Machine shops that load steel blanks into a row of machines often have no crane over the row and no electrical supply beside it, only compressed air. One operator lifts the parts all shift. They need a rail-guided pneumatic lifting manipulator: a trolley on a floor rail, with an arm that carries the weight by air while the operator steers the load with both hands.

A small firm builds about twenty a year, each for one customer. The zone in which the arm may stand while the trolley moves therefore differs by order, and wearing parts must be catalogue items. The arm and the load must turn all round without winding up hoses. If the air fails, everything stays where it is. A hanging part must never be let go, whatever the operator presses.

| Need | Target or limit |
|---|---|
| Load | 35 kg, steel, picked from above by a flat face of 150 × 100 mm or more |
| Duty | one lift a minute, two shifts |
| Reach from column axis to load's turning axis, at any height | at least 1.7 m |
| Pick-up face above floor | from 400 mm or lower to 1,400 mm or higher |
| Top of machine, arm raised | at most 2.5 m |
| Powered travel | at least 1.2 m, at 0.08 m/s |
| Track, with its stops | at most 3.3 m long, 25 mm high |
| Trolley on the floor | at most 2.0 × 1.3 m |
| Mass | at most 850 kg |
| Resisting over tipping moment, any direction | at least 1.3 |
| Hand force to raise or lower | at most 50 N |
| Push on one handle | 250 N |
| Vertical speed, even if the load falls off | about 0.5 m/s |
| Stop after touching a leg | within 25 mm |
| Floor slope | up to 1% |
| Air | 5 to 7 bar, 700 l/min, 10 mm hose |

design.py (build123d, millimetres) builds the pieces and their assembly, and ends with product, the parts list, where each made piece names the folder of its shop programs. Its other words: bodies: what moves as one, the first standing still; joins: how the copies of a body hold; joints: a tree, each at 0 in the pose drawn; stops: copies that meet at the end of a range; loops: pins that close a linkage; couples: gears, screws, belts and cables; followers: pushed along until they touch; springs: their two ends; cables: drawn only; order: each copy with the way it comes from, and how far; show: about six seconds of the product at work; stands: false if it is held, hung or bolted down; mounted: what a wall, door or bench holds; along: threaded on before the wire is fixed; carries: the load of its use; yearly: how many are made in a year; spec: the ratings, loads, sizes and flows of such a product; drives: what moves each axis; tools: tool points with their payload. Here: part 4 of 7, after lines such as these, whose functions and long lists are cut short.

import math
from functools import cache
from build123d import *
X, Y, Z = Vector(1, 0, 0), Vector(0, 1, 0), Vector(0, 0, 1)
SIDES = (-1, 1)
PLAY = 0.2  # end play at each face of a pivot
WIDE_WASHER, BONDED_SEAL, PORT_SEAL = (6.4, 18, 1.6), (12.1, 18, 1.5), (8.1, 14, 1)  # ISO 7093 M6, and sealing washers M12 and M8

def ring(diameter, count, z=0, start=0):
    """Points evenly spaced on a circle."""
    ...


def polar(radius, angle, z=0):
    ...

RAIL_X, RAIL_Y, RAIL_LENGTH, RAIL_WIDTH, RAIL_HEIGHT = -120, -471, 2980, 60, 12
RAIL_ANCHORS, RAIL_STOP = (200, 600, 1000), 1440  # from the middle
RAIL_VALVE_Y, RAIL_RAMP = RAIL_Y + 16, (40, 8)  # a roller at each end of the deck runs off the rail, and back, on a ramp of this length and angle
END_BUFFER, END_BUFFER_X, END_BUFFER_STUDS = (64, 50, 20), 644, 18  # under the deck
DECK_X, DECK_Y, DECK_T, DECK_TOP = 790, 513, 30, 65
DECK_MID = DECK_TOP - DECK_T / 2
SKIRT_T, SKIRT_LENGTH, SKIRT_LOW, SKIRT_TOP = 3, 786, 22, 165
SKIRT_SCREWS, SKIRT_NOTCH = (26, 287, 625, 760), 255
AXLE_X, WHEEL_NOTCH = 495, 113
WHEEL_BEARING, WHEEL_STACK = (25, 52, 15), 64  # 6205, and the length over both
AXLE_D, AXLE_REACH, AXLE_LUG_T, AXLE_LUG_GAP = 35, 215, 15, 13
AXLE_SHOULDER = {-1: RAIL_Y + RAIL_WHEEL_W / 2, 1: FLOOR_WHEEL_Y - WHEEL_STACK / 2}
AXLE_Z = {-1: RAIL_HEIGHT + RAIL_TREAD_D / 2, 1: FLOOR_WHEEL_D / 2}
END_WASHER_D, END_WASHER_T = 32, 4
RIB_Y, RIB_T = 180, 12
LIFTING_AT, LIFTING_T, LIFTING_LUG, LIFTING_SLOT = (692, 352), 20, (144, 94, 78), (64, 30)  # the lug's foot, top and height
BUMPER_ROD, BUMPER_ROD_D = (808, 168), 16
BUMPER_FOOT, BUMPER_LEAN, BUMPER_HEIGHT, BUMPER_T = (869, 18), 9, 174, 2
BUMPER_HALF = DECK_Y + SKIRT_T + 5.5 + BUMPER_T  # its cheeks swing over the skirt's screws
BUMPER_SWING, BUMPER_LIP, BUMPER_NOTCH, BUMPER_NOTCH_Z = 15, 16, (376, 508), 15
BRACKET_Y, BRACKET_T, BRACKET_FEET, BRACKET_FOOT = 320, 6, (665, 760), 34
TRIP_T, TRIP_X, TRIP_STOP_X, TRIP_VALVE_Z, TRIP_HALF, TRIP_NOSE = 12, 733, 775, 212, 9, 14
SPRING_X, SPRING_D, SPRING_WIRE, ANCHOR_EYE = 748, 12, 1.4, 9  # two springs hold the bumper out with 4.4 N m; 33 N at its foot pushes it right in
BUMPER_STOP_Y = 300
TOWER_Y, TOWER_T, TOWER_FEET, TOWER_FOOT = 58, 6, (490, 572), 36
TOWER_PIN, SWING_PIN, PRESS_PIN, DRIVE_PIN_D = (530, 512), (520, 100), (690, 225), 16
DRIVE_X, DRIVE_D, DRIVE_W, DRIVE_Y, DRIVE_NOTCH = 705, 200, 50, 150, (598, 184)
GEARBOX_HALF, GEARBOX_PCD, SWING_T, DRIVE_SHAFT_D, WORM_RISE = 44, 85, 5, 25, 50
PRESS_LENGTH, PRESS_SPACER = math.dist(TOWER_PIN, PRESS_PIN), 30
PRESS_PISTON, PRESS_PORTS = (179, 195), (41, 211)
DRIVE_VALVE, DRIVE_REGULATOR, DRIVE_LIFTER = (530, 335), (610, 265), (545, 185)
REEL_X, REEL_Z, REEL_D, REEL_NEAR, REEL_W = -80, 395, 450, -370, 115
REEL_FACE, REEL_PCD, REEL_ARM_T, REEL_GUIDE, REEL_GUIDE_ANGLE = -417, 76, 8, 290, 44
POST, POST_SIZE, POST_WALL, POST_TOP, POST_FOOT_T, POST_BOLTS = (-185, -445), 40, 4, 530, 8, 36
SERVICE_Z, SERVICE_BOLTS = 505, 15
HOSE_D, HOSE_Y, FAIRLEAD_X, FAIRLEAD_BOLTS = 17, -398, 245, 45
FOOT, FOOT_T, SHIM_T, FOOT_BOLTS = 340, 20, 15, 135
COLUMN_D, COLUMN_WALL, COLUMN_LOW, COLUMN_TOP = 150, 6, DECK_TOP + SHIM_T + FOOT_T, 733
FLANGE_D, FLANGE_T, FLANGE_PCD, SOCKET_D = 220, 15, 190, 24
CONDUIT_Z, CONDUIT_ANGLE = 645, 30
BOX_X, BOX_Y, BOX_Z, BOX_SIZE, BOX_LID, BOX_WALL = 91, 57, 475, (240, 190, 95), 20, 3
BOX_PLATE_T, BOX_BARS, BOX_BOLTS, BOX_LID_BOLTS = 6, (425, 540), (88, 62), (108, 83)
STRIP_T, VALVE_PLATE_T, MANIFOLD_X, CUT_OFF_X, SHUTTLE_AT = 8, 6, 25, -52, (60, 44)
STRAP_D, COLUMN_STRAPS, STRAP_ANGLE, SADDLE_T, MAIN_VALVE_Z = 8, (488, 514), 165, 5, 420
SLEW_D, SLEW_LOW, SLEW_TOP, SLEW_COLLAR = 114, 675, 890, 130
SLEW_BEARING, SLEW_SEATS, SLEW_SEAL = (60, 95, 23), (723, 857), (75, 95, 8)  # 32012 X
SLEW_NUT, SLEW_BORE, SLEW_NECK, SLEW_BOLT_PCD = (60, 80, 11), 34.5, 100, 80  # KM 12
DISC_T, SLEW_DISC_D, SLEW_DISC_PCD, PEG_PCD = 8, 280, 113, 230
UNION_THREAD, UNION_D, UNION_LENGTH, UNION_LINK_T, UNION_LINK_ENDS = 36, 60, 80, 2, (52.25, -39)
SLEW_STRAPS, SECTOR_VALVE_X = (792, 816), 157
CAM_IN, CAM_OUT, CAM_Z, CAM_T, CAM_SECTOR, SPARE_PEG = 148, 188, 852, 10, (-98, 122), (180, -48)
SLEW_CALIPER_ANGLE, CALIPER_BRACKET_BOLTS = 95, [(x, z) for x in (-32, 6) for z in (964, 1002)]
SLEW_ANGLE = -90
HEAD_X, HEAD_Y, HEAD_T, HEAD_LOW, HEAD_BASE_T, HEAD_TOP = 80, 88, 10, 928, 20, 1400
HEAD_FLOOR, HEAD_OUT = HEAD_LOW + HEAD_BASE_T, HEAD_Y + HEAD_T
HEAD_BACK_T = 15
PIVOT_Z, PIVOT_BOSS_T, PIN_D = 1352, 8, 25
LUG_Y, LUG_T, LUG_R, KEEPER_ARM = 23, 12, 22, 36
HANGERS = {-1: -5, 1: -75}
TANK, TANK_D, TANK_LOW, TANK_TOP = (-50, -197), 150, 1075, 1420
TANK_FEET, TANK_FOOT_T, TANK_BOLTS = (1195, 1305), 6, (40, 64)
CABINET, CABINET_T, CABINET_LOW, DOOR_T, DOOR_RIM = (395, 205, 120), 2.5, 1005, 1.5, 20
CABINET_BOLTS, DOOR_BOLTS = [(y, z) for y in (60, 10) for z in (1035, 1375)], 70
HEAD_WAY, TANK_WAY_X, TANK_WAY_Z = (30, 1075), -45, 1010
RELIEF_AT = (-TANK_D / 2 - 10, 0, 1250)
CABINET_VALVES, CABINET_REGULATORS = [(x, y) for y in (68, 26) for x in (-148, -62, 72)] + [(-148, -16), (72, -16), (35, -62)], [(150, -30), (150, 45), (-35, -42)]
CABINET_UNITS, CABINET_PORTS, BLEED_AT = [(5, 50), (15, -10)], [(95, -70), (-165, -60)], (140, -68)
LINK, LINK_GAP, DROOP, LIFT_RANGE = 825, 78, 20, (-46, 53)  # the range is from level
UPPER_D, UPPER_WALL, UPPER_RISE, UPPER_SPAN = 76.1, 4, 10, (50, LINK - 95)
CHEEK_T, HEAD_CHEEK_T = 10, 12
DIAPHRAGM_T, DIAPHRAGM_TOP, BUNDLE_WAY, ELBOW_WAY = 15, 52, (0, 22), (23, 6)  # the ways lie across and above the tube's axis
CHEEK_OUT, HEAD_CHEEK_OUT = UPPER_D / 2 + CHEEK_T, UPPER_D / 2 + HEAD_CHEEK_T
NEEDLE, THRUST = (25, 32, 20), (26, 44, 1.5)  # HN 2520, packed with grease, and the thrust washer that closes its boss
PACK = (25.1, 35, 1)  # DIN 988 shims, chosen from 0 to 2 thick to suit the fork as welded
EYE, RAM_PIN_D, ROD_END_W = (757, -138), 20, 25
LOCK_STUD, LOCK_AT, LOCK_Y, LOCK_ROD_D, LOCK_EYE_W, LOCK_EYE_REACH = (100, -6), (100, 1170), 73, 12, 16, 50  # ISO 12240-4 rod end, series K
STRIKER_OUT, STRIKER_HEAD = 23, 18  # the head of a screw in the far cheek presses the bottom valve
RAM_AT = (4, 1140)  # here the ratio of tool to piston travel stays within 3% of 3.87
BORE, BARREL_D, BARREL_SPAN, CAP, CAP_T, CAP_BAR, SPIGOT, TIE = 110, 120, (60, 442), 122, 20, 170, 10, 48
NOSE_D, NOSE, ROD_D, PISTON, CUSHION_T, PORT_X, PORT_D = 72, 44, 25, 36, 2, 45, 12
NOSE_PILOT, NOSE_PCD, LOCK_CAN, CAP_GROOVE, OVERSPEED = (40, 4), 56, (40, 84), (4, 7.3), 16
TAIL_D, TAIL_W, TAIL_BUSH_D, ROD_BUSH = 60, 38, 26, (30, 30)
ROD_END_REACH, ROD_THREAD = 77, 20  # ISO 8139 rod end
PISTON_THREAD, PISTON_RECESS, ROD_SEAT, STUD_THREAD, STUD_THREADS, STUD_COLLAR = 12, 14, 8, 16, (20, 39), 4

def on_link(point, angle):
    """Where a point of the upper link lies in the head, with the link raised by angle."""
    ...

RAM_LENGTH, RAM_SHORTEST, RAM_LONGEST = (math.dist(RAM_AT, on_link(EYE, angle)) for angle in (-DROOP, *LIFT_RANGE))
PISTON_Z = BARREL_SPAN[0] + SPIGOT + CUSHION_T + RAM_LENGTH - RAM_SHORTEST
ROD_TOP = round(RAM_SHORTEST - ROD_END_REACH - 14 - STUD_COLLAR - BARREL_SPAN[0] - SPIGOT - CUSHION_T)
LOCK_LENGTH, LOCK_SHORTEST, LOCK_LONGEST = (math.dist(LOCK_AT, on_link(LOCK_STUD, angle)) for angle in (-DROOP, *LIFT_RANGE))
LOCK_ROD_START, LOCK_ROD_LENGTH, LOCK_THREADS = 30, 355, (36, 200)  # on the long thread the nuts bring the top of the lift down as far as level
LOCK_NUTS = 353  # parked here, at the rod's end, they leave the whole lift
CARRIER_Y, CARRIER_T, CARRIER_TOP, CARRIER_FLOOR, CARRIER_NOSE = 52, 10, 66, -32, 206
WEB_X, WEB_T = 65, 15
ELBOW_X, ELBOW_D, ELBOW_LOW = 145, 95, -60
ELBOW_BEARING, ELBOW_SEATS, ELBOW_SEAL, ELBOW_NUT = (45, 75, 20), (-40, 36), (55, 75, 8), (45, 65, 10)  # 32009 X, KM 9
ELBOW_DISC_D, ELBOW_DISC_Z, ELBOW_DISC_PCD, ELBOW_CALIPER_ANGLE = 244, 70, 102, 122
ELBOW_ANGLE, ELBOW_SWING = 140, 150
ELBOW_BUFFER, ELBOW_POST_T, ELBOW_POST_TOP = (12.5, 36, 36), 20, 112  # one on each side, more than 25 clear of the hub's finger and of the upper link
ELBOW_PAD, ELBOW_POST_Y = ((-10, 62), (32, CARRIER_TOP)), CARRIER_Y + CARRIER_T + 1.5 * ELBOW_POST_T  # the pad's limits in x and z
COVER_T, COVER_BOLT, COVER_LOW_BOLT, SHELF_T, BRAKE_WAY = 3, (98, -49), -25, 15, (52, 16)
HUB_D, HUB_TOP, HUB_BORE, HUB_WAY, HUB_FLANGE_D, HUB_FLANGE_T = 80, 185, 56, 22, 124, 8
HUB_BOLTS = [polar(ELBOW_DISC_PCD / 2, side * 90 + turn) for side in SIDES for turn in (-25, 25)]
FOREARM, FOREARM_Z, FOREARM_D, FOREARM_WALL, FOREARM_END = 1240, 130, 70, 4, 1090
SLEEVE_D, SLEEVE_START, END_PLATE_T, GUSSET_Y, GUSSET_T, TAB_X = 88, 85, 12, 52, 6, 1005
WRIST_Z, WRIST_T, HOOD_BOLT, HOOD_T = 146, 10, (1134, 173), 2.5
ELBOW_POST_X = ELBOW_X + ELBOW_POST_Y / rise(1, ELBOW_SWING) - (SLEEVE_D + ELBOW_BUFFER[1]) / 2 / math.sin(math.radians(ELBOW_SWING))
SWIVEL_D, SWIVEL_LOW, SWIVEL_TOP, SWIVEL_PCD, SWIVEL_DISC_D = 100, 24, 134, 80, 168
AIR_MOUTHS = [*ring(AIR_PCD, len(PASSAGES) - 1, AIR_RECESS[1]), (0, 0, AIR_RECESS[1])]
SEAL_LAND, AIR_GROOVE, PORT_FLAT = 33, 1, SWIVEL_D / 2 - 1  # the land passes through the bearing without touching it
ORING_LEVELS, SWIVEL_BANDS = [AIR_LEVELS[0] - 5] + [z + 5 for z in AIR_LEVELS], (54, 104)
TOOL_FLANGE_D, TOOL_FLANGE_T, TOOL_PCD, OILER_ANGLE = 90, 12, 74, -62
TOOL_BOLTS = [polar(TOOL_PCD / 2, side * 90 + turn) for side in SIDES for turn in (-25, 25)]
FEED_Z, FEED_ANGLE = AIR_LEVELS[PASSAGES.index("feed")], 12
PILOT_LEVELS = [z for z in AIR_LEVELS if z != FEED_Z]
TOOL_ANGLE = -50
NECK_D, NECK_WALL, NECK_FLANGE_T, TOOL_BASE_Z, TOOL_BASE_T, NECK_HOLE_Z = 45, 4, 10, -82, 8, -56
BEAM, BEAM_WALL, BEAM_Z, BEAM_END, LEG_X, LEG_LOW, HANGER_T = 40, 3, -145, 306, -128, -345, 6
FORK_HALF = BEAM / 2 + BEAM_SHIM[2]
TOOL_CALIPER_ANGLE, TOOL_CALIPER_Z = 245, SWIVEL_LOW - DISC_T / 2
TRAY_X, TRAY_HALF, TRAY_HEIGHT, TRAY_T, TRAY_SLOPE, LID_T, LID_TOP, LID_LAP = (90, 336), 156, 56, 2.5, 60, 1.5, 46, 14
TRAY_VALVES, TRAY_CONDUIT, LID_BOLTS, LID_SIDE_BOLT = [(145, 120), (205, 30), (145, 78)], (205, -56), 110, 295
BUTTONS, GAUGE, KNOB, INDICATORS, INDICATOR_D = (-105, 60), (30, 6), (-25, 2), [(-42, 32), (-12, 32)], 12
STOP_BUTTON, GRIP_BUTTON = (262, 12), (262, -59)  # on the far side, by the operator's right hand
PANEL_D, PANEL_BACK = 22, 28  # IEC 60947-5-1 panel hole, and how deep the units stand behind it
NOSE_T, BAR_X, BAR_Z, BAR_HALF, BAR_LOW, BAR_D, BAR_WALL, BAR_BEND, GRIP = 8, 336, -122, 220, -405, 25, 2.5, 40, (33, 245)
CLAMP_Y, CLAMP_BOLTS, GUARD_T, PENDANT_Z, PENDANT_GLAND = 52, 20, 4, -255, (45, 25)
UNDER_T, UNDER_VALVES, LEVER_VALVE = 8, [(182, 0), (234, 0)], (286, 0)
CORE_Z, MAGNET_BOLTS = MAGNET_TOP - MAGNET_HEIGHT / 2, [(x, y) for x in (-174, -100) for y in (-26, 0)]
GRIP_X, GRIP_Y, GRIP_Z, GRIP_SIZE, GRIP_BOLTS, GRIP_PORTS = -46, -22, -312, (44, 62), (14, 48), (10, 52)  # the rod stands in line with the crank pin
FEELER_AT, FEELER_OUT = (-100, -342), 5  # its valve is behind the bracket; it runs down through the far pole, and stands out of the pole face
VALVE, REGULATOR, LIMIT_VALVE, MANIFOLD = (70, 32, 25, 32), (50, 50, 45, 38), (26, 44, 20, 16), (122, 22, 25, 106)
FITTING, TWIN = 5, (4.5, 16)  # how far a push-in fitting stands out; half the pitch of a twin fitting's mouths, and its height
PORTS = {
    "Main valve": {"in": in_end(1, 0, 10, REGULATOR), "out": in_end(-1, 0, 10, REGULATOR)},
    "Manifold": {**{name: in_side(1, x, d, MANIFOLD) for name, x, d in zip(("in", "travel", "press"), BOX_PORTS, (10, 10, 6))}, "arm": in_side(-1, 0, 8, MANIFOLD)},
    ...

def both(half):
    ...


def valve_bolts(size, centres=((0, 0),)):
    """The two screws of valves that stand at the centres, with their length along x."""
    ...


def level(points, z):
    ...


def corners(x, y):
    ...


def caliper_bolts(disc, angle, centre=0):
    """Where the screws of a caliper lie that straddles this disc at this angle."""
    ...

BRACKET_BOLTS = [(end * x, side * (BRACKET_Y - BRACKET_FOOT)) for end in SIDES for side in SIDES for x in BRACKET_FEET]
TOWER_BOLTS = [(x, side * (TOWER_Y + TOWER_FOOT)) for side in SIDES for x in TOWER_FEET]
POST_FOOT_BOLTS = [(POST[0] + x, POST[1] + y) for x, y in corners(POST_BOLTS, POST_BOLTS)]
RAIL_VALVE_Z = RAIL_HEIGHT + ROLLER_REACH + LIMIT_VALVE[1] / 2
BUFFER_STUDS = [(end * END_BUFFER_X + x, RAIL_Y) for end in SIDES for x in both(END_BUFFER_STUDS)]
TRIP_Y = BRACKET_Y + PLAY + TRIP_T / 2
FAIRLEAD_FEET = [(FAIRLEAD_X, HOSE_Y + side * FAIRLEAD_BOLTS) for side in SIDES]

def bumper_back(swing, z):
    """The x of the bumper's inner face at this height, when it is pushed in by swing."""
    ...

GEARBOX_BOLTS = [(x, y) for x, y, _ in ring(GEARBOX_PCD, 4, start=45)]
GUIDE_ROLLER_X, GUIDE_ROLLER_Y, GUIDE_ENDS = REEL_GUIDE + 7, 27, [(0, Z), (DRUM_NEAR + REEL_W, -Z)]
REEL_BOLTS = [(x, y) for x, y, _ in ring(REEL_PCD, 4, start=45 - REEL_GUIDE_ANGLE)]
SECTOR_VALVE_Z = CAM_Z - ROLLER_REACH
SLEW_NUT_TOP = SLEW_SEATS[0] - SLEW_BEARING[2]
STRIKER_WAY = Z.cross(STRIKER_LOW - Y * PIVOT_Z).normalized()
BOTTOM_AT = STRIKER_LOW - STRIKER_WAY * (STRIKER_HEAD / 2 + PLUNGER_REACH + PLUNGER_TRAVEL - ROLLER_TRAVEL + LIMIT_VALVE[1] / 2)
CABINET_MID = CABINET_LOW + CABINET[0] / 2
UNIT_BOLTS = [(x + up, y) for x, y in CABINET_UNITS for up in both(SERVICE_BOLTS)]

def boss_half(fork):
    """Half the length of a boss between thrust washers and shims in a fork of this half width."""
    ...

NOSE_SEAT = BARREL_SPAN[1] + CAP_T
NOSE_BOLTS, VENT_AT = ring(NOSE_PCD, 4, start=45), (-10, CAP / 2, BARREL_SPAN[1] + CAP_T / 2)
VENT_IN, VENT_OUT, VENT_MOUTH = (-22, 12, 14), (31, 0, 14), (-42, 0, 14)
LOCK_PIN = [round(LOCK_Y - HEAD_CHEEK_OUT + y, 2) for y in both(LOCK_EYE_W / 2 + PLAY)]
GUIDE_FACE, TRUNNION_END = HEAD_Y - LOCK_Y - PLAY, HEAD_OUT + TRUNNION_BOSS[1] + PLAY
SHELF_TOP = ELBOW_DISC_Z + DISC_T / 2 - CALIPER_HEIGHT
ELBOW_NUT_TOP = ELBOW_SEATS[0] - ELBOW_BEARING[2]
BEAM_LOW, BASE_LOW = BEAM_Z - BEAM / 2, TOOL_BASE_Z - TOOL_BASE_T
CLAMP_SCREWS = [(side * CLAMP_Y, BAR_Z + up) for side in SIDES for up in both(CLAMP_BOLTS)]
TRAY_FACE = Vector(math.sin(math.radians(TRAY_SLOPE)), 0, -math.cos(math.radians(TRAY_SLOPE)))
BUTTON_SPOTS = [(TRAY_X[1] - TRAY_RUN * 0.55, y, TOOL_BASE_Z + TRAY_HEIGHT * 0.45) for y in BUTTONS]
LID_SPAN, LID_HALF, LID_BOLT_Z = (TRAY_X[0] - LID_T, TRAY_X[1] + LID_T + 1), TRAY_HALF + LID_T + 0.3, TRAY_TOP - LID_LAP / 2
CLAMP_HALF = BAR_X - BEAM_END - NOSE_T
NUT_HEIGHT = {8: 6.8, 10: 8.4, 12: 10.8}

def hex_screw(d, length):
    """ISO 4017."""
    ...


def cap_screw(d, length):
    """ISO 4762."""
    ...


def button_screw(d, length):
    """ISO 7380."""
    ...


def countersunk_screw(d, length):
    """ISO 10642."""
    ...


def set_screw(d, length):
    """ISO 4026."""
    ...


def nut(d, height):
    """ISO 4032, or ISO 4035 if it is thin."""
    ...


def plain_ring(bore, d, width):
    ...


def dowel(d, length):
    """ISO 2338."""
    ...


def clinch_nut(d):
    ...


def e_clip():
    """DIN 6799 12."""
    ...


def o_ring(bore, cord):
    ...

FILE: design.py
# Cap screws are class 12.9 and hexagon screws 8.8. Those in pins, axles, cranks, discs, levers and the piston rod go in with threadlocker, as does the lock stud.
STANDARD = {
    "Rail stop": "ISO4762 M10x12", "End screw": "ISO4017 M10x20", "Skirt screw": "ISO7380 M8x16", "Deck screw": "ISO4017 M8x20",
    "Tower screw": "ISO4017 M10x20", "Bumper screw": "ISO7380 M8x16", "Trip stop": "ISO4762 M6x6", "Trip set screw": "ISO4026 M6x8", "Valve screw": "ISO4762 M4x30",
    "Limit screw": "ISO4762 M4x25", "Regulator screw": "ISO4762 M4x50", "Bumper stop": "ISO4017 M10x50", "Stop nut": "ISO4032 M10", "Gearbox screw": "ISO4017 M8x20",
    "Pin clip": "DIN6799 12", "Reel screw": "ISO4017 M8x20", "Post screw": "ISO4762 M5x50", "Foot screw": "ISO4017 M16x60", "Foot washer": "ISO7089 M16", "Flange bolt": "ISO4017 M10x45",
    "Flange nut": "ISO4032 M10", "Box screw": "ISO4762 M5x14", "Box lid screw": "ISO4762 M4x25", "Strap nut": "ISO4032 M8", "Disc screw": "ISO10642 M6x16", "Union screw": "ISO4762 M5x8",
    "Spindle screw": "ISO4762 M10x35", "Spare peg": "ISO4017 M10x50", "Bracket screw": "ISO4017 M8x16", "Caliper screw": "ISO4762 M8x20", "Shelf screw": "ISO4762 M8x30", "Tank screw": "ISO4017 M8x16",
    "Cabinet screw": "ISO4762 M6x25", "Unit screw": "ISO4762 M5x12", "Cover screw": "ISO7380 M6x12", "Nose screw": "ISO7380 M5x12", "Panel screw": "ISO7380 M4x6", "Tie nut": "ISO4032 M10",
    "Piston screw": "ISO4762 M12x40", "Rod nut": "ISO4035 M20x1.5", "Cap O-ring": "ORING 106x2.5", "Striker nut": "ISO4032 M12", "Stroke nut": "ISO4032 M12", "Pivot screw": "ISO7380 M6x12",
    "Hub screw": "ISO4017 M8x16", "Buffer screw": "ISO4762 M12x55", "Hood screw": "ISO7380 M5x10", "Wrist screw": "ISO4762 M8x25", "Swivel O-ring": "ORING 33x2", "Tool screw": "ISO4762 M8x20",
    "Tray screw": "ISO4762 M6x16", "Saddle screw": "ISO4762 M6x16", "Clamp screw": "ISO4762 M6x35", "Guard screw": "ISO4762 M6x40", "Magnet screw": "ISO4762 M6x16",
    "Grip cylinder screw": "ISO4762 M5x35", "Crank pin": "ISO2338 8x20", "Service screw": "ISO4762 M5x20", "Panel clinch": "CLINCH M4", "Hood clinch": "CLINCH M5",
    "Cabinet clinch": "CLINCH M6", "Buffer nut": "ISO4032 M8", "Keeper screw": "ISO4762 M6x16", "Lock screw": "ISO4762 M6x50", "Striker": "ISO4762 M12x35", "Sensor screw": "ISO4762 M4x20",
    "Cover post screw": "ISO7380 M5x25", "Beam bolt": "ISO4017 M8x65", "Beam nut": "ISO4032 M8", "Yoke nut": "ISO4035 M8",
}


def standard(name):
    """The shape of a standard part, from its designation."""
    norm, size = STANDARD[name].split()
    sizes = [float(number) for number in size.lstrip("M").split("x")]
    shapes = {"ISO4017": hex_screw, "ISO4762": cap_screw, "ISO7380": button_screw, "ISO10642": countersunk_screw, "ISO4026": set_screw, "ISO2338": dowel, "ORING": o_ring,
              "ISO4032": lambda d: nut(d, NUT_HEIGHT[d]), "ISO4035": lambda d, *_: nut(d, d / 2), "ISO7089": lambda _: plain_ring(17, 30, 3),
              "DIN6799": lambda _: e_clip(), "CLINCH": clinch_nut}
    return shapes[norm](*sizes)


# Where each copy stands, body by body
def at(point, way, x=None):
    return Location(Plane(point, x_dir=x, z_dir=way))


def row(frame, points, way):
    return [frame * at(point, way) for point in points]


def aimed(start, target):
    """A frame at start in the XZ plane, with its z axis toward target."""
    return Pos(start[0], 0, start[1]) * Rot(0, math.degrees(math.atan2(target[0] - start[0], target[1] - start[1])), 0)


def ends(frame, half):
    """Outward at both ends of a pin that lies along y."""
    return [frame * at((0, side * half, 0), side * Y) for side in SIDES]


def lifted(places, z):
    return [place * Pos(0, 0, z) for place in places]


def behind(places, t):
    """On the other face of a wall, pointing the other way."""
    return [place * at((0, 0, -t), -Z) for place in places]


def bolted(places, size):
    """The heads of the two screws of each valve."""
    return [place * Pos(x, y, size[2]) for place in places for x, y in valve_bolts(size)]


def xz(point):
    return Pos(point[0], 0, point[1])


def thrusts(frame, fork):
    return {"Thrust washer": ends(frame, fork - PACK[2] - THRUST[2]), "Shim pack": ends(frame, fork - PACK[2])}

def capped(name, frame, half):
    """A pin with an end washer and a screw at each end."""
    return {name: frame * at((0, 0, 0), Y), "End washer": ends(frame, half), "End screw": ends(frame, half + END_WASHER_T)}


def pivot(name, frame, fork, outside):
    """A pin in a fork, shimmed inside and out, so that its screws don't draw the fork together."""
    return joined(thrusts(frame, fork), {"Shim pack": ends(frame, outside)}, capped(name, frame, outside + PACK[2]))


def kept(name, frame, half):
    """An inner pin of the head, held from the far side."""
    face = frame * at((0, -LUG_Y - LUG_T, 0), -Y, X)
    return {name: face * Pos(0, 0, -half), "Keeper": face, "End screw": face * Pos(0, 0, END_WASHER_T), "Keeper screw": face * Pos(-KEEPER_ARM, 0, END_WASHER_T)}


def needles(frame, fork):
    return {"Needle bearing": [frame * at((0, side * boss_half(fork), 0), -side * Y) for side in SIDES]}


def joined(*tables):
    whole = {}
    for table in tables:
        for name, places in table.items():
            whole.setdefault(name, []).extend(places if isinstance(places, list) else [places])
    return whole


def caliper(place):
    return {"Caliper": place, "Caliper piston": place}


def port_frame(frame, name, port):
    """The mouth of a valve's port, with z outward."""
    point, way, _ = PORTS[name][port]
    return frame * at(Vector(point) + way * FITTING, way, Y if way == Z else Z)


HERE, ACROSS_Y = Location(), Rot(0, 0, 90)
RAIL = Pos(RAIL_X, RAIL_Y, 0)
WHEELS = {f"{'rail' if side < 0 else 'floor'} wheel {'front' if end > 0 else 'rear'}": at((end * AXLE_X, AXLE_SHOULDER[side], AXLE_Z[side]), side * Y, X) for side in SIDES for end in (1, -1)}
AXLES = list(WHEELS.values())
BUMPERS = {"front bumper": HERE, "rear bumper": Rot(0, 0, 180)}
TRIPS = {f"{name} plunger {k + 1}": end * at((TRIP_X, side * BRACKET_Y, TRIP_VALVE_Z), side * Y, -side * Z) for name, end in BUMPERS.items() for k, side in enumerate(SIDES)}
ANCHORS = [end * Pos(SPRING_X, y, DECK_TOP) for end in BUMPERS.values() for y in both(TRIP_Y)]
DRIVE, PRESS = Pos(DRIVE_X, 0, DRIVE_D / 2), aimed(TOWER_PIN, PRESS_PIN)
DRIVE_SHAFT = DRIVE * at((0, 0, 0), Y, X)
TRAVEL_VALVE, PRESS_REGULATOR, PRESS_VALVE = (at((x, -TOWER_Y - TOWER_T, z), -Y, X) for x, z in (DRIVE_VALVE, DRIVE_REGULATOR, DRIVE_LIFTER))
PRESS_CHECK, PRESS_TEE = (PRESS * at((33, 0, z), X, -side * Z) for z, side in zip(PRESS_PORTS, SIDES))
REEL = at((REEL_X, REEL_FACE, REEL_Z), Y, X.rotate(Axis.Y, REEL_GUIDE_ANGLE))
SERVICE = at((POST[0] - POST_SIZE / 2, POST[1], SERVICE_Z), -X, Z)
BOX, STRAP = at((BOX_X, BOX_Y, BOX_Z), X, Z), Rot(0, 0, STRAP_ANGLE)
BOX_FLOOR = BOX * Pos(0, 0, BOX_WALL + VALVE_PLATE_T)
CUT_OFF, BOX_MANIFOLD = BOX_FLOOR * Pos(CUT_OFF_X, 0, 0), BOX_FLOOR * Pos(MANIFOLD_X, 0, 0) * ACROSS_Y
SHUTTLE = BOX_FLOOR * Pos(*SHUTTLE_AT, 0) * ACROSS_Y
FORWARD_TWIN, BACK_TWIN = BOX_TWINS = [port_frame(SHUTTLE, "Shuttle valve", name) for name in ("forward", "back")]
MAIN_VALVE = STRAP * at((COLUMN_D / 2 + SADDLE_T, 55, MAIN_VALVE_Z), X, Y)
SECTOR_VALVE = at((SECTOR_VALVE_X, -3, SECTOR_VALVE_Z - LIMIT_VALVE[1] / 2), -Y, -X)
ROLLERS = {"sector roller": SECTOR_VALVE, **{f"{name} rail roller": at((end * DECK_X, RAIL_VALVE_Y, RAIL_VALVE_Z), end * X, end * Y) for name, end in (("front", 1), ("rear", -1))}}
SLEW_BEARINGS = [Pos(0, 0, SLEW_SEATS[1]), at((0, 0, SLEW_SEATS[0]), -Z)]
HEAD = Rot(0, 0, SLEW_ANGLE)
MAIN_PIVOT, LOWER_PIVOT, TAIL_PIVOT = HEAD * Pos(0, 0, PIVOT_Z), HEAD * Pos(0, 0, PIVOT_Z - LINK_GAP), HEAD * xz(RAM_AT)
CAB = HEAD * at((-HEAD_X - CABINET[1] / 2, HEAD_OUT, CABINET_MID), -Y, Z)
CAB_VALVES, CAB_REGULATORS = ([CAB * Pos(x, y, CABINET_T + VALVE_PLATE_T) for x, y in spots] for spots in (CABINET_VALVES, CABINET_REGULATORS))
NON_RETURN, TIMER, SELECTOR, TANK_MANIFOLD, FREE_MANIFOLD, LIVE_TEE, CHARGE, PROVING, CREEP = CAB_VALVES
CHARGE_TWIN, TIMER_TWIN, SET_TWIN, LOCK_TWIN = CAB_TWINS = [
    port_frame(CHARGE, "Charge valve", "out"), port_frame(TIMER, "Timer valve", "in"), port_frame(SELECTOR, "Selector valve", "out"), port_frame(FREE_MANIFOLD, "Pilot manifold", 3)]
BLEED = CAB * at((*BLEED_AT, 0), -Z, X)
BOTTOM_VALVE = HEAD * at((BOTTOM_AT.X, -HEAD_Y, BOTTOM_AT.Y), Y, (STRIKER_WAY.Y, 0, -STRIKER_WAY.X))
DOOR_SEATS = [CAB * at((side * CABINET[0] / 2, y, CABINET[2] - 12), side * X) for side in SIDES for y in both(DOOR_BOLTS)]
CAB_FILTER, CAB_START = (CAB * at((x, y, 0), -Z, X) for x, y in CABINET_UNITS)
SLEW_CALIPER = HEAD * Rot(0, 0, SLEW_CALIPER_ANGLE) * Pos(SLEW_DISC_D / 2, 0, SLEW_TOP + DISC_T / 2) * Rot(180, 0, 0)
UPPER, LOWER = MAIN_PIVOT * Rot(0, DROOP, 0), LOWER_PIVOT * Rot(0, DROOP, 0)
DIAPHRAGMS = [UPPER * at((x + side * DIAPHRAGM_T / 2, 0, UPPER_RISE), X, Y) for x, side in zip(UPPER_SPAN, SIDES)]
RAM = HEAD * aimed(RAM_AT, on_link(EYE, -DROOP))
PISTON_AT, ROD_LOCK, QUICK_EXHAUST = RAM * Pos(0, 0, PISTON_Z), RAM * Pos(0, 0, NOSE_SEAT), RAM * at(VENT_AT, Y, Z)
RAM_PORT, SET_DOWN = (RAM * at((x, 0, BARREL_SPAN[0] - CAP_T), -Z, across) for x, across in ((PORT_X, Y), (-PORT_X, X)))
BLOCKING = RAM_PORT * Pos(0, 0, OVERSPEED)
LOCK = HEAD * aimed(on_link(LOCK_STUD, -DROOP), LOCK_AT) * Pos(0, LOCK_Y, 0)
CARRIER = UPPER * Pos(LINK, 0, 0) * Rot(0, -DROOP, 0)
ELBOW = CARRIER * Pos(ELBOW_X, 0, 0)
ELBOW_BEARINGS = [ELBOW * Pos(0, 0, ELBOW_SEATS[1]), ELBOW * at((0, 0, ELBOW_SEATS[0]), -Z)]
ELBOW_CALIPER = ELBOW * Rot(0, 0, ELBOW_CALIPER_ANGLE) * Pos(ELBOW_DISC_D / 2, 0, ELBOW_DISC_Z + DISC_T / 2)
COVER_SEATS = ends(CARRIER * xz(COVER_BOLT), CARRIER_Y + CARRIER_T + PLAY + COVER_T)
FORE = ELBOW * Rot(0, 0, ELBOW_ANGLE)
SWIVEL = FORE * Pos(FOREARM, 0, WRIST_Z - SWIVEL_TOP)
OILER, FEED = (SWIVEL * at(polar(PORT_FLAT + PORT_SEAL[2], angle, FEED_Z), polar(1, angle), Z) for angle in (OILER_ANGLE, FEED_ANGLE))
TOOL = SWIVEL * Rot(0, 0, TOOL_ANGLE)
TOOL_CALIPER = TOOL * Rot(0, 0, TOOL_CALIPER_ANGLE) * Pos(SWIVEL_DISC_D / 2, 0, TOOL_CALIPER_Z)
TRAY_FLOOR = TOOL_BASE_Z + TRAY_T + VALVE_PLATE_T
TOOL_MANIFOLD, TWO_HAND, RUN_MANIFOLD = TRAY_UNITS = [TOOL * Pos(x, y, TRAY_FLOOR) for x, y in TRAY_VALVES]
LID_BACK_SEATS, LID_SIDE_SEATS = row(TOOL, [(TRAY_X[0], y, LID_BOLT_Z) for y in both(LID_BOLTS)], -X), ends(TOOL * xz((LID_SIDE_BOLT, LID_BOLT_Z)), TRAY_HALF)
GRIP_VALVE, DELAY, BRAKE_VALVE = UNDER_UNITS = [TOOL * at((x, y, BEAM_LOW - UNDER_T), -Z, Y) for x, y in (*UNDER_VALVES, LEVER_VALVE)]
LEVER = BRAKE_VALVE * Pos(0, 0, VALVE[2])
BUTTON_PLACES, GRIP_PLACE = row(TOOL, BUTTON_SPOTS, TRAY_FACE), TOOL * xz(GRIP_BUTTON) * at((0, TRAY_HALF, 0), Y, X)
DIALS, LAMPS = (row(TOOL, [(LID_SPAN[1], y, z) for y, z in spots], X) for spots in ((GAUGE, KNOB), INDICATORS))
STOP = TOOL * at((STOP_BUTTON[0], LID_HALF, STOP_BUTTON[1]), Y, X)
GAUGE_TWIN, HELD_TWIN, DOWN_TWIN = LID_TWINS = [dial * at((0, 0, -PANEL_BACK), -Z, X) for dial in (DIALS[0], *LAMPS)]
RELEASE_TWIN, ON_TWIN, RUN_TWIN, FREE_TWIN = VALVE_TWINS = [
    port_frame(TWO_HAND, "Two-hand valve", "out"), port_frame(GRIP_VALVE, "Grip valve", "extend"), port_frame(BRAKE_VALVE, "Brake valve", "in"), port_frame(BRAKE_VALVE, "Brake valve", "out")]
FEELER = TOOL * xz(FEELER_AT) * at((0, BEAM / 2 + BRACKET_T, 0), Y, -X)
PENDANT = TOOL * at((BAR_X + CLAMP_HALF + GUARD_T, 0, PENDANT_Z), X, Z)
GUARD_SEATS = row(TOOL, [(BAR_X + CLAMP_HALF + GUARD_T, y, z) for y, z in CLAMP_SCREWS[::2]], X)
GRIP_CYLINDER, CORE = TOOL * Pos(GRIP_X, GRIP_Y, GRIP_Z), TOOL * Pos(0, 0, CORE_Z) * Rot(-45, 0, 0)
OUTER_LUG, INNER_LUG, FAR_BEARING = -AXLE_LUG_GAP - AXLE_LUG_T / 2, AXLE_LUG_T / 2 - AXLE_REACH, WHEEL_STACK - WHEEL_BEARING[2]
AXLE_ENDS = [end for axle in AXLES for end in (axle * Pos(0, 0, WHEEL_STACK), axle * at((0, 0, -AXLE_REACH), -Z))]
SLEW_FLANGE = COLUMN_TOP + FLANGE_T
SKIRTS = [Pos(0, side * (DECK_Y + SKIRT_T / 2), 0) * end for side in SIDES for end in BUMPERS.values()]
STOP_SEATS = [end * at((DECK_X, y, DECK_MID), X) for end in BUMPERS.values() for y in both(BUMPER_STOP_Y)]
HEAD_WAY_SEAT, *CABINET_SEATS = row(HEAD, [(HEAD_BACK_T - HEAD_X, y, z) for y, z in (HEAD_WAY, *CABINET_BOLTS)], X)
STRIKER_SEAT = UPPER * xz(LOCK_STUD) * at((0, -HEAD_CHEEK_OUT, 0), -Y)
BUFFER_SEATS = [CARRIER * Pos(ELBOW_POST_X, y, ELBOW_POST_TOP) for y in both(ELBOW_POST_Y)]
LOCK_SEAT, TRUNNION = UPPER * xz(LOCK_STUD) * at((0, HEAD_CHEEK_OUT, 0), Y), HEAD * xz(LOCK_AT) * at((0, 0, 0), Y)


def lugs(side, along):
    return [Pos(end * AXLE_X, AXLE_SHOULDER[side] + side * along, AXLE_Z[side]) for end in (1, -1)]


def from_behind(place, t):
    """The screws of a threaded limit valve, through a wall."""
    return row(place, level(valve_bolts(LIMIT_VALVE), -t), -Z)


def strap_nuts(frame, pipe, heights):
    return row(frame, [(pipe / 2 + SADDLE_T, y, z) for z in heights for y in both((pipe + STRAP_D) / 2)], X)


BODIES = {
    "rail": joined({"Rail": RAIL, "Rail stop": [RAIL * Pos(x, 0, RAIL_HEIGHT) for x in (RAIL_STOP, -RAIL_STOP)]}),
    "trolley": joined({
        "Deck": HERE, "Deck rib": Pos(0, RIB_Y, DECK_TOP) * ACROSS_Y, "Lifting lug": [Pos(x, y, DECK_TOP) for x, y in corners(*LIFTING_AT)],
        "Rail outer lug": lugs(-1, OUTER_LUG), "Rail inner lug": lugs(-1, INNER_LUG), "Floor outer lug": lugs(1, OUTER_LUG), "Floor inner lug": lugs(1, INNER_LUG),
        "Axle": AXLES, "Wheel bearing inner": [axle * Pos(0, 0, z) for axle in AXLES for z in (0, FAR_BEARING)], "Wheel spacer": lifted(AXLES, WHEEL_BEARING[2]),
        "End washer": AXLE_ENDS, "End screw": lifted(AXLE_ENDS, END_WASHER_T),
        "Skirt": [SKIRTS[0], *SKIRTS[2:]], "Notched skirt": SKIRTS[1],
        "Skirt screw": [at((end * x, side * (DECK_Y + SKIRT_T), DECK_MID), side * Y) for side in SIDES for end in SIDES for x in SKIRT_SCREWS],
        "Bumper bracket": [end * Pos(0, -BRACKET_Y, 0) for end in BUMPERS.values()], "Mirrored bracket": [end * Pos(0, BRACKET_Y, 0) for end in BUMPERS.values()],
        "Deck screw": row(HERE, level(BRACKET_BOLTS, DECK_TOP + BRACKET_T) + level(POST_FOOT_BOLTS, DECK_TOP + POST_FOOT_T) + level(FAIRLEAD_FEET, DECK_TOP + 6), Z),
        "Trip stop": [stop for end in BUMPERS.values() for stop in ends(end * Pos(TRIP_STOP_X, 0, BUMPER_ROD[1] - TRIP_HALF - 5), BRACKET_Y)],
        "Bumper valve": list(TRIPS.values()), "Roller valve": list(ROLLERS.values()), "Limit screw": bolted([*ROLLERS.values(), *TRIPS.values()], LIMIT_VALVE),
        "Valve screw": bolted([TRAVEL_VALVE, PRESS_VALVE, CUT_OFF, SHUTTLE], VALVE) + bolted([BOX_MANIFOLD], MANIFOLD),
        "Bumper stop": lifted(STOP_SEATS, bumper_back(BUMPER_SWING, DECK_MID - 8) - DECK_X - 6.4), "Stop nut": STOP_SEATS,
        "End buffer": [Pos(x, RAIL_Y, DECK_TOP - DECK_T) for x in (END_BUFFER_X, -END_BUFFER_X)], "Buffer nut": row(HERE, level(BUFFER_STUDS, DECK_TOP), Z),
        "Spring anchor": ANCHORS, "Bumper spring": lifted(ANCHORS, ANCHOR_EYE),
        "Tower plate": Pos(0, TOWER_Y, 0), "Near tower plate": Pos(0, -TOWER_Y, 0), "Tower screw": row(HERE, level(TOWER_BOLTS, DECK_TOP + TOWER_T), Z),
        "Tower pin": [xz(spot) * at((0, 0, 0), Y) for spot in (SWING_PIN, TOWER_PIN)], "Pin clip": [clip for spot in (SWING_PIN, TOWER_PIN) for clip in ends(xz(spot), TOWER_Y + TOWER_T + PLAY)],
        "Swing spacer": ends(xz(SWING_PIN), GEARBOX_HALF + SWING_T + PLAY), "Press spacer": ends(xz(TOWER_PIN), TOWER_Y - PRESS_SPACER),
        "Travel valve": TRAVEL_VALVE, "Silencer": TRAVEL_VALVE * at((0, -VALVE[1] / 2 - 8, VALVE[2] / 2), -Y),
        "Pilot exhaust": [port_frame(TRAVEL_VALVE, "Travel valve", name) for name in ("forward", "back")], "Shuttle valve": SHUTTLE, "Twin fitting": BOX_TWINS,
        "Press regulator": PRESS_REGULATOR, "Press valve": PRESS_VALVE, "Main valve": MAIN_VALVE, "Regulator screw": bolted([PRESS_REGULATOR, MAIN_VALVE], REGULATOR),
        "Post foot": Pos(*POST, DECK_TOP), "Reel post": Pos(*POST, 0), "Post cap": Pos(*POST, POST_TOP), "Reel arm": Pos(REEL_X, REEL_FACE - REEL_ARM_T / 2, REEL_Z), "Reel frame": REEL, "Reel swivel": REEL,
        "Swivel collet": REEL, "Guide plate": [REEL * at((GUIDE_ROLLER_X, 0, z), -way, X) for z, way in GUIDE_ENDS],
        "Reel screw": row(HERE, [(REEL_X + x, REEL_FACE - REEL_ARM_T, REEL_Z + z) for x, z in REEL_BOLTS], -Y), "Fairlead": Pos(FAIRLEAD_X, HOSE_Y, DECK_TOP),
        "Filter regulator": SERVICE, "Filter bowl": SERVICE, "Post screw": row(SERVICE, [(x, 0, -POST_SIZE) for x in both(SERVICE_BOLTS)], -Z),
        "Column shim": Pos(0, 0, DECK_TOP), "Column foot": Pos(0, 0, DECK_TOP + SHIM_T), "Column": HERE, "Column flange": Pos(0, 0, COLUMN_TOP),
        "Grommet": at(polar(COLUMN_D / 2, CONDUIT_ANGLE, CONDUIT_Z), polar(1, CONDUIT_ANGLE)),
        "Foot washer": row(HERE, level(corners(FOOT_BOLTS, FOOT_BOLTS), COLUMN_LOW), Z), "Foot screw": row(HERE, level(corners(FOOT_BOLTS, FOOT_BOLTS), COLUMN_LOW + 3), Z),
        "Box bar": [Pos(0, 0, z) for z in BOX_BARS], "Box plate": BOX, "Valve box": BOX, "Valve plate": BOX * Pos(0, 0, BOX_WALL), "Cut-off valve": CUT_OFF, "Manifold": BOX_MANIFOLD,
        "Box screw": row(BOX_FLOOR, level(corners(*BOX_BOLTS), 0), Z), "Valve box lid": BOX * Pos(0, 0, BOX_SIZE[2] - BOX_LID), "Box lid screw": row(BOX, level(corners(*BOX_LID_BOLTS), BOX_SIZE[2] - 5), Z),
        "Column strap": [STRAP * Pos(0, 0, z) for z in COLUMN_STRAPS], "Column saddle": STRAP * Pos((COLUMN_D + SADDLE_T) / 2, 0, 0) * ACROSS_Y,
        "Slew strap": [Pos(0, 0, z) for z in SLEW_STRAPS], "Slew saddle": Pos((SLEW_D + SADDLE_T) / 2, 0, 0) * ACROSS_Y, "Sector arm": HERE,
        "Strap nut": strap_nuts(STRAP, COLUMN_D, COLUMN_STRAPS) + strap_nuts(HERE, SLEW_D, SLEW_STRAPS),
        "Slew housing": HERE, "Slew flange": Pos(0, 0, SLEW_FLANGE), "Flange bolt": row(HERE, ring(FLANGE_PCD, 8, SLEW_FLANGE + FLANGE_T), Z), "Flange nut": row(HERE, ring(FLANGE_PCD, 8, COLUMN_TOP), -Z),
        "Slew cup": SLEW_BEARINGS, "Slew seal": Pos(0, 0, SLEW_TOP - 1 - SLEW_SEAL[2]), "Slew disc": Pos(0, 0, SLEW_TOP), "Disc screw": row(HERE, ring(SLEW_DISC_PCD, 6, SLEW_TOP + DISC_T), Z),
        "Union body": Pos(0, 0, SLEW_LOW), "Union link": Pos(0, 0, SLEW_LOW), "Union screw": row(HERE, [(x, 0, SLEW_LOW - UNION_LINK_T) for x in UNION_LINK_ENDS], -Z)}),
    **{name: joined({"Wheel bearing outer": [axle * Pos(0, 0, z) for z in (0, FAR_BEARING)]}, {"Rail wheel": axle} if "rail" in name else {"Floor wheel": axle, "Floor tyre": axle}) for name, axle in WHEELS.items()},
    **{name: joined({
        "Bumper": end * xz(BUMPER_FOOT) * Rot(0, -BUMPER_LEAN, 0), "Bumper rod": end * xz(BUMPER_ROD) * at((0, 0, 0), Y), "Bumper screw": ends(end * xz(BUMPER_ROD), BUMPER_HALF),
        "Trip lever": [end * xz(BUMPER_ROD) * Pos(0, y, 0) for y in both(TRIP_Y)], "Trip set screw": [end * xz(BUMPER_ROD) * Pos(0, y, 16) for y in both(TRIP_Y)],
        "Spring anchor": [end * at((SPRING_X, y, BUMPER_ROD[1] - TRIP_HALF), -Z, X) for y in both(TRIP_Y)]}) for name, end in BUMPERS.items()},
    **{name: joined({"Plunger": place}) for name, place in TRIPS.items()},
    **{name: joined({"Roller": place}) for name, place in ROLLERS.items()},
    "swing arm": joined({
        "Gearmotor": DRIVE, "Swing plate": [DRIVE * Pos(0, y, 0) for y in both(GEARBOX_HALF + SWING_T / 2)],
        "Gearbox screw": [screw for spot in GEARBOX_BOLTS for screw in ends(DRIVE * xz(spot), GEARBOX_HALF + SWING_T)],
        "Press pin": xz(PRESS_PIN) * at((0, 0, 0), Y), "Pin clip": ends(xz(PRESS_PIN), GEARBOX_HALF + SWING_T + PLAY), "Press spacer": ends(xz(PRESS_PIN), GEARBOX_HALF - PRESS_SPACER)}),
    "drive wheels": joined({
        "Drive shaft": DRIVE_SHAFT, **{name: [DRIVE_SHAFT * Pos(0, 0, z) for z in both(DRIVE_Y)] for name in ("Drive key", "Drive wheel", "Drive tyre")},
        "End washer": ends(DRIVE, DRIVE_Y + DRIVE_W / 2), "End screw": ends(DRIVE, DRIVE_Y + DRIVE_W / 2 + END_WASHER_T)}),
    "press barrel": joined({"Press cylinder": PRESS, "Press check": PRESS_CHECK, "Press tee": PRESS_TEE}),
    "press rod": joined({"Press rod": PRESS}),
    "drum": joined({"Reel drum": REEL, "Hose coil": REEL}),
    "head": joined({
        "Slew spindle": HEAD, "Slew cone": SLEW_BEARINGS, "Slew nut": at((0, 0, SLEW_NUT_TOP), -Z), "Union rotor": HEAD * Pos(0, 0, SLEW_LOW),
        "Head base": HEAD, "Spindle screw": row(HEAD, ring(SLEW_BOLT_PCD, 8, HEAD_FLOOR, 22.5), Z),
        "Head near side": HEAD * Pos(0, HEAD_Y + HEAD_T / 2, 0), "Head far side": HEAD * Pos(0, -HEAD_Y - HEAD_T / 2, 0), "Head back": HEAD * Pos(HEAD_BACK_T / 2 - HEAD_X, 0, 0) * ACROSS_Y,
        "Pivot boss": ends(MAIN_PIVOT, HEAD_OUT), "Trunnion boss": TRUNNION * Pos(0, 0, HEAD_OUT), "Head lug": [HEAD * Pos(0, y, 0) for y in both(LUG_Y + LUG_T / 2)],
        "Grommet": HEAD * at((TANK_WAY_X, -HEAD_OUT, TANK_WAY_Z), -Y), "Large grommet": [HEAD_WAY_SEAT, *behind([HEAD_WAY_SEAT], HEAD_BACK_T + CABINET_T)],
        "Cam hanger": [HEAD * Pos(x, 0, 0) * Rot(0, 0, side * 90) for side, x in HANGERS.items()], "Cam ring": HEAD * Pos(0, 0, CAM_Z), "Spare peg": HEAD * Pos(*polar(*SPARE_PEG, CAM_Z + CAM_T)),
        "Caliper bracket": HEAD, "Bracket screw": row(HEAD, [(x, HEAD_OUT + 6, z) for x, z in CALIPER_BRACKET_BOLTS], Y),
        "Caliper screw": row(HEAD, level(caliper_bolts(SLEW_DISC_D, SLEW_CALIPER_ANGLE), HEAD_LOW + 6), Z),
        "Tank": HEAD * Pos(*TANK, 0), "Tank screw": row(HEAD, [(x, -HEAD_OUT - TANK_FOOT_T, z) for x in TANK_BOLTS for z in TANK_FEET], -Y), "Safety valve": HEAD * Pos(*TANK, 0) * at(RELIEF_AT, -X),
        "Bottom valve": BOTTOM_VALVE, "Sensor screw": from_behind(BOTTOM_VALVE, HEAD_T), "Cabinet screw": CABINET_SEATS, "Cabinet clinch": behind(CABINET_SEATS, HEAD_BACK_T + CABINET_T),
        "Cabinet": CAB, "Cabinet door": CAB * Pos(0, 0, CABINET[2] + DOOR_T) * Rot(180, 0, 0),
        "Panel screw": lifted(DOOR_SEATS, DOOR_T), "Panel clinch": behind(DOOR_SEATS, CABINET_T), "Small grommet": row(CAB, level(CABINET_PORTS, 0), -Z), "Cabinet plate": CAB * Pos(0, 0, CABINET_T),
        "Non-return valve": NON_RETURN, "Timer valve": TIMER, "Selector valve": SELECTOR, "Tank manifold": TANK_MANIFOLD, "Pilot manifold": FREE_MANIFOLD, "Live tee": LIVE_TEE,
        "Charge valve": CHARGE, "Proving valve": PROVING, "Creep valve": CREEP, "Valve screw": bolted(CAB_VALVES, VALVE), "Twin fitting": CAB_TWINS,
        "Bleed silencer": BLEED, "Bleed nut": behind([BLEED], CABINET_T),
        "Balance regulator": CAB_REGULATORS[:2], "Relay": CAB_REGULATORS[2], "Regulator screw": bolted(CAB_REGULATORS, REGULATOR),
        "Fine filter": CAB_FILTER, "Fine filter bowl": CAB_FILTER, "Start valve": CAB_START, "Start knob": CAB_START, "Service screw": row(CAB, level(UNIT_BOLTS, CABINET_T + VALVE_PLATE_T), Z)},
        caliper(SLEW_CALIPER), pivot("Main pin", MAIN_PIVOT, HEAD_Y, HEAD_OUT + PIVOT_BOSS_T), thrusts(LOWER_PIVOT, LUG_Y),
        kept("Lower pin", LOWER_PIVOT, LUG_Y + LUG_T + PACK[2]), kept("Tail pin", TAIL_PIVOT, LUG_Y + LUG_T)),
    "bottom plunger": joined({"Bottom plunger": BOTTOM_VALVE}),
    "upper link": joined({
        "Upper tube": UPPER * Pos(0, 0, UPPER_RISE) * Rot(0, 90, 0), "Head boss": UPPER * at((0, 0, 0), Y), "Elbow boss": UPPER * at((LINK, 0, 0), Y),
        "Head cheek": [UPPER * Pos(0, y, 0) for y in both(HEAD_CHEEK_OUT - HEAD_CHEEK_T / 2)], "Elbow cheek": [UPPER * Pos(LINK, y, 0) for y in both(CHEEK_OUT - CHEEK_T / 2)],
        "Eye spacer": [place * Rot(180, 0, 0) for place in ends(UPPER * xz(EYE), UPPER_D / 2)],
        "Lock stud": LOCK_SEAT, "Wide washer": LOCK_SEAT * Pos(0, 0, LOCK_PIN[1]), "Pivot screw": LOCK_SEAT * Pos(0, 0, LOCK_PIN[1] + WIDE_WASHER[2]),
        "Striker nut": STRIKER_SEAT, "Striker": STRIKER_SEAT * Pos(0, 0, STRIKER_OUT), "Diaphragm": DIAPHRAGMS,
        **{name: [plate * at((*way, side * DIAPHRAGM_T / 2), side * Z) for plate, side in zip(DIAPHRAGMS, SIDES)] for name, way in (("Grommet", BUNDLE_WAY), ("Small grommet", ELBOW_WAY))}},
        needles(UPPER, HEAD_Y), needles(UPPER * Pos(LINK, 0, 0), CARRIER_Y), capped("Eye pin", UPPER * xz(EYE), CHEEK_OUT)),

    "lower link": joined({"Lower tube": LOWER * Rot(90, 0, 0), "Lower boss": [LOWER * at((x, 0, 0), Y) for x in (0, LINK)]}, needles(LOWER, LUG_Y), needles(LOWER * Pos(LINK, 0, 0), LUG_Y)),
    "cylinder": joined({
        "Rear cap": RAM, "Barrel": RAM, "Front cap": RAM, "Cap O-ring": RAM * Pos(0, 0, BARREL_SPAN[0] + sum(CAP_GROOVE) / 2), "Tail bush": ends(RAM, TAIL_W / 2),
        "Tie rod": [RAM * Pos(x, y, 0) for x, y in corners(TIE, TIE)],
        "Tie nut": row(RAM, level(corners(TIE, TIE), NOSE_SEAT), Z),
        "Rod bush": RAM * Pos(0, 0, BARREL_SPAN[1] - SPIGOT), "Rod lock": ROD_LOCK, "Rod wiper": ROD_LOCK * Pos(0, 0, NOSE - 7), "Lock screw": row(ROD_LOCK, level(NOSE_BOLTS, NOSE - 7), Z),
        "Quick exhaust": QUICK_EXHAUST, "Lock silencer": QUICK_EXHAUST * at(VENT_MOUTH, -X),
        "Overspeed valve": RAM_PORT, "Blocking valve": BLOCKING, "Set-down valve": SET_DOWN, "Breather": RAM * Pos(PORT_X, 0, NOSE_SEAT)}),
    "piston": joined({
        "Piston": PISTON_AT, "Piston seal": PISTON_AT, "Guide band": PISTON_AT, "Piston rod": PISTON_AT, "Rod stud": PISTON_AT * Pos(0, 0, ROD_TOP), "Cushion": [PISTON_AT * Pos(0, 0, z) for z in (-CUSHION_T, PISTON)],
        "Bonded seal": PISTON_AT * at((0, 0, PISTON_RECESS), -Z), "Piston screw": PISTON_AT * at((0, 0, PISTON_RECESS - BONDED_SEAL[2]), -Z),
        "Rod end": RAM * Pos(0, 0, RAM_LENGTH), "Rod nut": RAM * at((0, 0, RAM_LENGTH - ROD_END_REACH), -Z)}),
    "lock": joined({"Lock guide": LOCK * at((0, 0, LOCK_LENGTH), Y, Z), "End washer": TRUNNION * Pos(0, 0, TRUNNION_END), "End screw": TRUNNION * Pos(0, 0, TRUNNION_END + END_WASHER_T)}),
    "lock rod": joined({
        "Lock eye": LOCK * Rot(0, 180, 0), "Lock rod": LOCK * Pos(0, 0, LOCK_ROD_START),
        "Stroke nut": [LOCK * Pos(0, 0, z) for z in (LOCK_EYE_REACH, *[LOCK_NUTS + k * NUT_HEIGHT[LOCK_ROD_D] for k in range(2)])]}),
    "carrier": joined({
        "Carrier side": [CARRIER * Pos(0, y, 0) for y in both(CARRIER_Y + CARRIER_T / 2)], "Carrier web": CARRIER * Pos(WEB_X + WEB_T / 2, 0, 0) * ACROSS_Y,
        "Carrier top": CARRIER * Pos(0, 0, CARRIER_TOP), "Carrier floor": CARRIER * Pos(0, 0, CARRIER_FLOOR), "Elbow housing": ELBOW, "Caliper shelf": CARRIER * Pos(0, 0, SHELF_TOP),
        "Carrier lug": [CARRIER * Pos(0, y, -LINK_GAP) for y in both(LUG_Y + LUG_T / 2)], "Small grommet": CARRIER * xz(BRAKE_WAY) * at((0, CARRIER_Y + CARRIER_T, 0), Y),
        "Elbow cup": ELBOW_BEARINGS, "Elbow seal": ELBOW * Pos(0, 0, CARRIER_TOP - 1 - ELBOW_SEAL[2]),
        "Shelf screw": row(CARRIER, level(caliper_bolts(ELBOW_DISC_D, ELBOW_CALIPER_ANGLE, ELBOW_X), SHELF_TOP - SHELF_T), -Z),
        "Elbow cover": CARRIER, "Wide washer": COVER_SEATS, "Cover screw": lifted(COVER_SEATS, WIDE_WASHER[2]), "Nose screw": CARRIER * at((CARRIER_NOSE + COVER_T, 0, CARRIER_TOP - CARRIER_T / 2), X),
        "Cover post screw": CARRIER * at((CARRIER_NOSE + COVER_T, 0, COVER_LOW_BOLT), X),
        "Elbow pad": [CARRIER * Pos(0, y, 0) for y in both(ELBOW_POST_Y - ELBOW_POST_T)], "Elbow post": [CARRIER * Pos(0, y, 0) for y in both(ELBOW_POST_Y)],
        "Elbow buffer": BUFFER_SEATS, "Buffer screw": lifted(BUFFER_SEATS, ELBOW_BUFFER[2])},
        caliper(ELBOW_CALIPER), pivot("Carrier pin", CARRIER, CARRIER_Y, CARRIER_Y + CARRIER_T), pivot("Lower pin", CARRIER * Pos(0, 0, -LINK_GAP), LUG_Y, LUG_Y + LUG_T)),
    "forearm": joined({
        "Elbow hub": FORE, "Elbow cone": ELBOW_BEARINGS, "Elbow nut": ELBOW * at((0, 0, ELBOW_NUT_TOP), -Z), "Elbow disc": FORE * Pos(0, 0, ELBOW_DISC_Z),
        "Hub screw": row(FORE, level(HUB_BOLTS, ELBOW_DISC_Z + DISC_T + HUB_FLANGE_T), Z),
        "Hub finger": FORE * Pos(0, 0, FOREARM_Z - 14), "Hub plug": FORE * Pos(0, 0, HUB_TOP), "Forearm tube": FORE * Pos(0, 0, FOREARM_Z), "Sleeve": FORE * Pos(0, 0, FOREARM_Z) * Rot(0, 90, 0),
        "Forearm tab": FORE * Pos(TAB_X, 0, FOREARM_Z - FOREARM_D / 2), "End plate": FORE * Pos(FOREARM_END, 0, FOREARM_Z) * Rot(0, 90, 0),
        "Gusset": [FORE * Pos(0, y, 0) for y in both(GUSSET_Y + GUSSET_T / 2)], "Wrist plate": FORE * Pos(FOREARM, 0, WRIST_Z), "Wrist pointer": FORE * Pos(FOREARM + 46, 0, WRIST_Z + WRIST_T) * ACROSS_Y,
        "Hood": FORE, "Hood screw": ends(FORE * xz(HOOD_BOLT), GUSSET_Y + GUSSET_T), "Hood clinch": behind(ends(FORE * xz(HOOD_BOLT), GUSSET_Y), HOOD_T),
        "Swivel housing": SWIVEL, "Wrist screw": row(SWIVEL, ring(SWIVEL_PCD, 4, SWIVEL_TOP + WRIST_T, 45), Z), "Swivel cap": SWIVEL * Pos(0, 0, SWIVEL_TOP + WRIST_T),
        "Wheel bearing outer": SWIVEL * Pos(0, 0, SWIVEL_TOP - WHEEL_BEARING[2]), "Swivel bearing outer": SWIVEL * Pos(0, 0, SWIVEL_LOW), "Swivel O-ring": [SWIVEL * Pos(0, 0, z) for z in ORING_LEVELS],
        "Swivel disc": SWIVEL * Pos(0, 0, SWIVEL_LOW - DISC_T), "Disc screw": row(SWIVEL, ring(SWIVEL_PCD, 4, SWIVEL_LOW - DISC_T, 45), -Z),
        "Port fitting": row(SWIVEL, [(-PORT_FLAT, 0, z) for z in PILOT_LEVELS], -X), "Port seal": lifted([FEED, OILER], -PORT_SEAL[2]), "Tool regulator": FEED, "Oiler": OILER, "Oiler cup": OILER}),
    "tool": joined({
        "Swivel shaft": TOOL, "Wheel bearing inner": SWIVEL * Pos(0, 0, SWIVEL_TOP - WHEEL_BEARING[2]), "Swivel bearing inner": SWIVEL * Pos(0, 0, SWIVEL_LOW), "Swivel nut": SWIVEL * Pos(0, 0, SWIVEL_TOP),
        "Cartridge fitting": row(TOOL, AIR_MOUTHS, -Z), "Neck flange": TOOL, "Tool screw": row(TOOL, level(TOOL_BOLTS, -NECK_FLANGE_T), -Z), "Neck": TOOL,
        "Tool base": TOOL * Pos(0, 0, TOOL_BASE_Z), **{name: [TOOL * Pos(0, y, 0) for y in both(FORK_HALF + HANGER_T / 2)] for name in ("Neck hanger", "Box hanger")},
        "Beam": TOOL * at((LEG_X, 0, BEAM_Z), X, -Z), "Leg": TOOL * at((LEG_X, 0, BEAM_Z), -Z, X), "Nose plate": TOOL * Pos(BEAM_END + NOSE_T / 2, 0, 0) * ACROSS_Y,
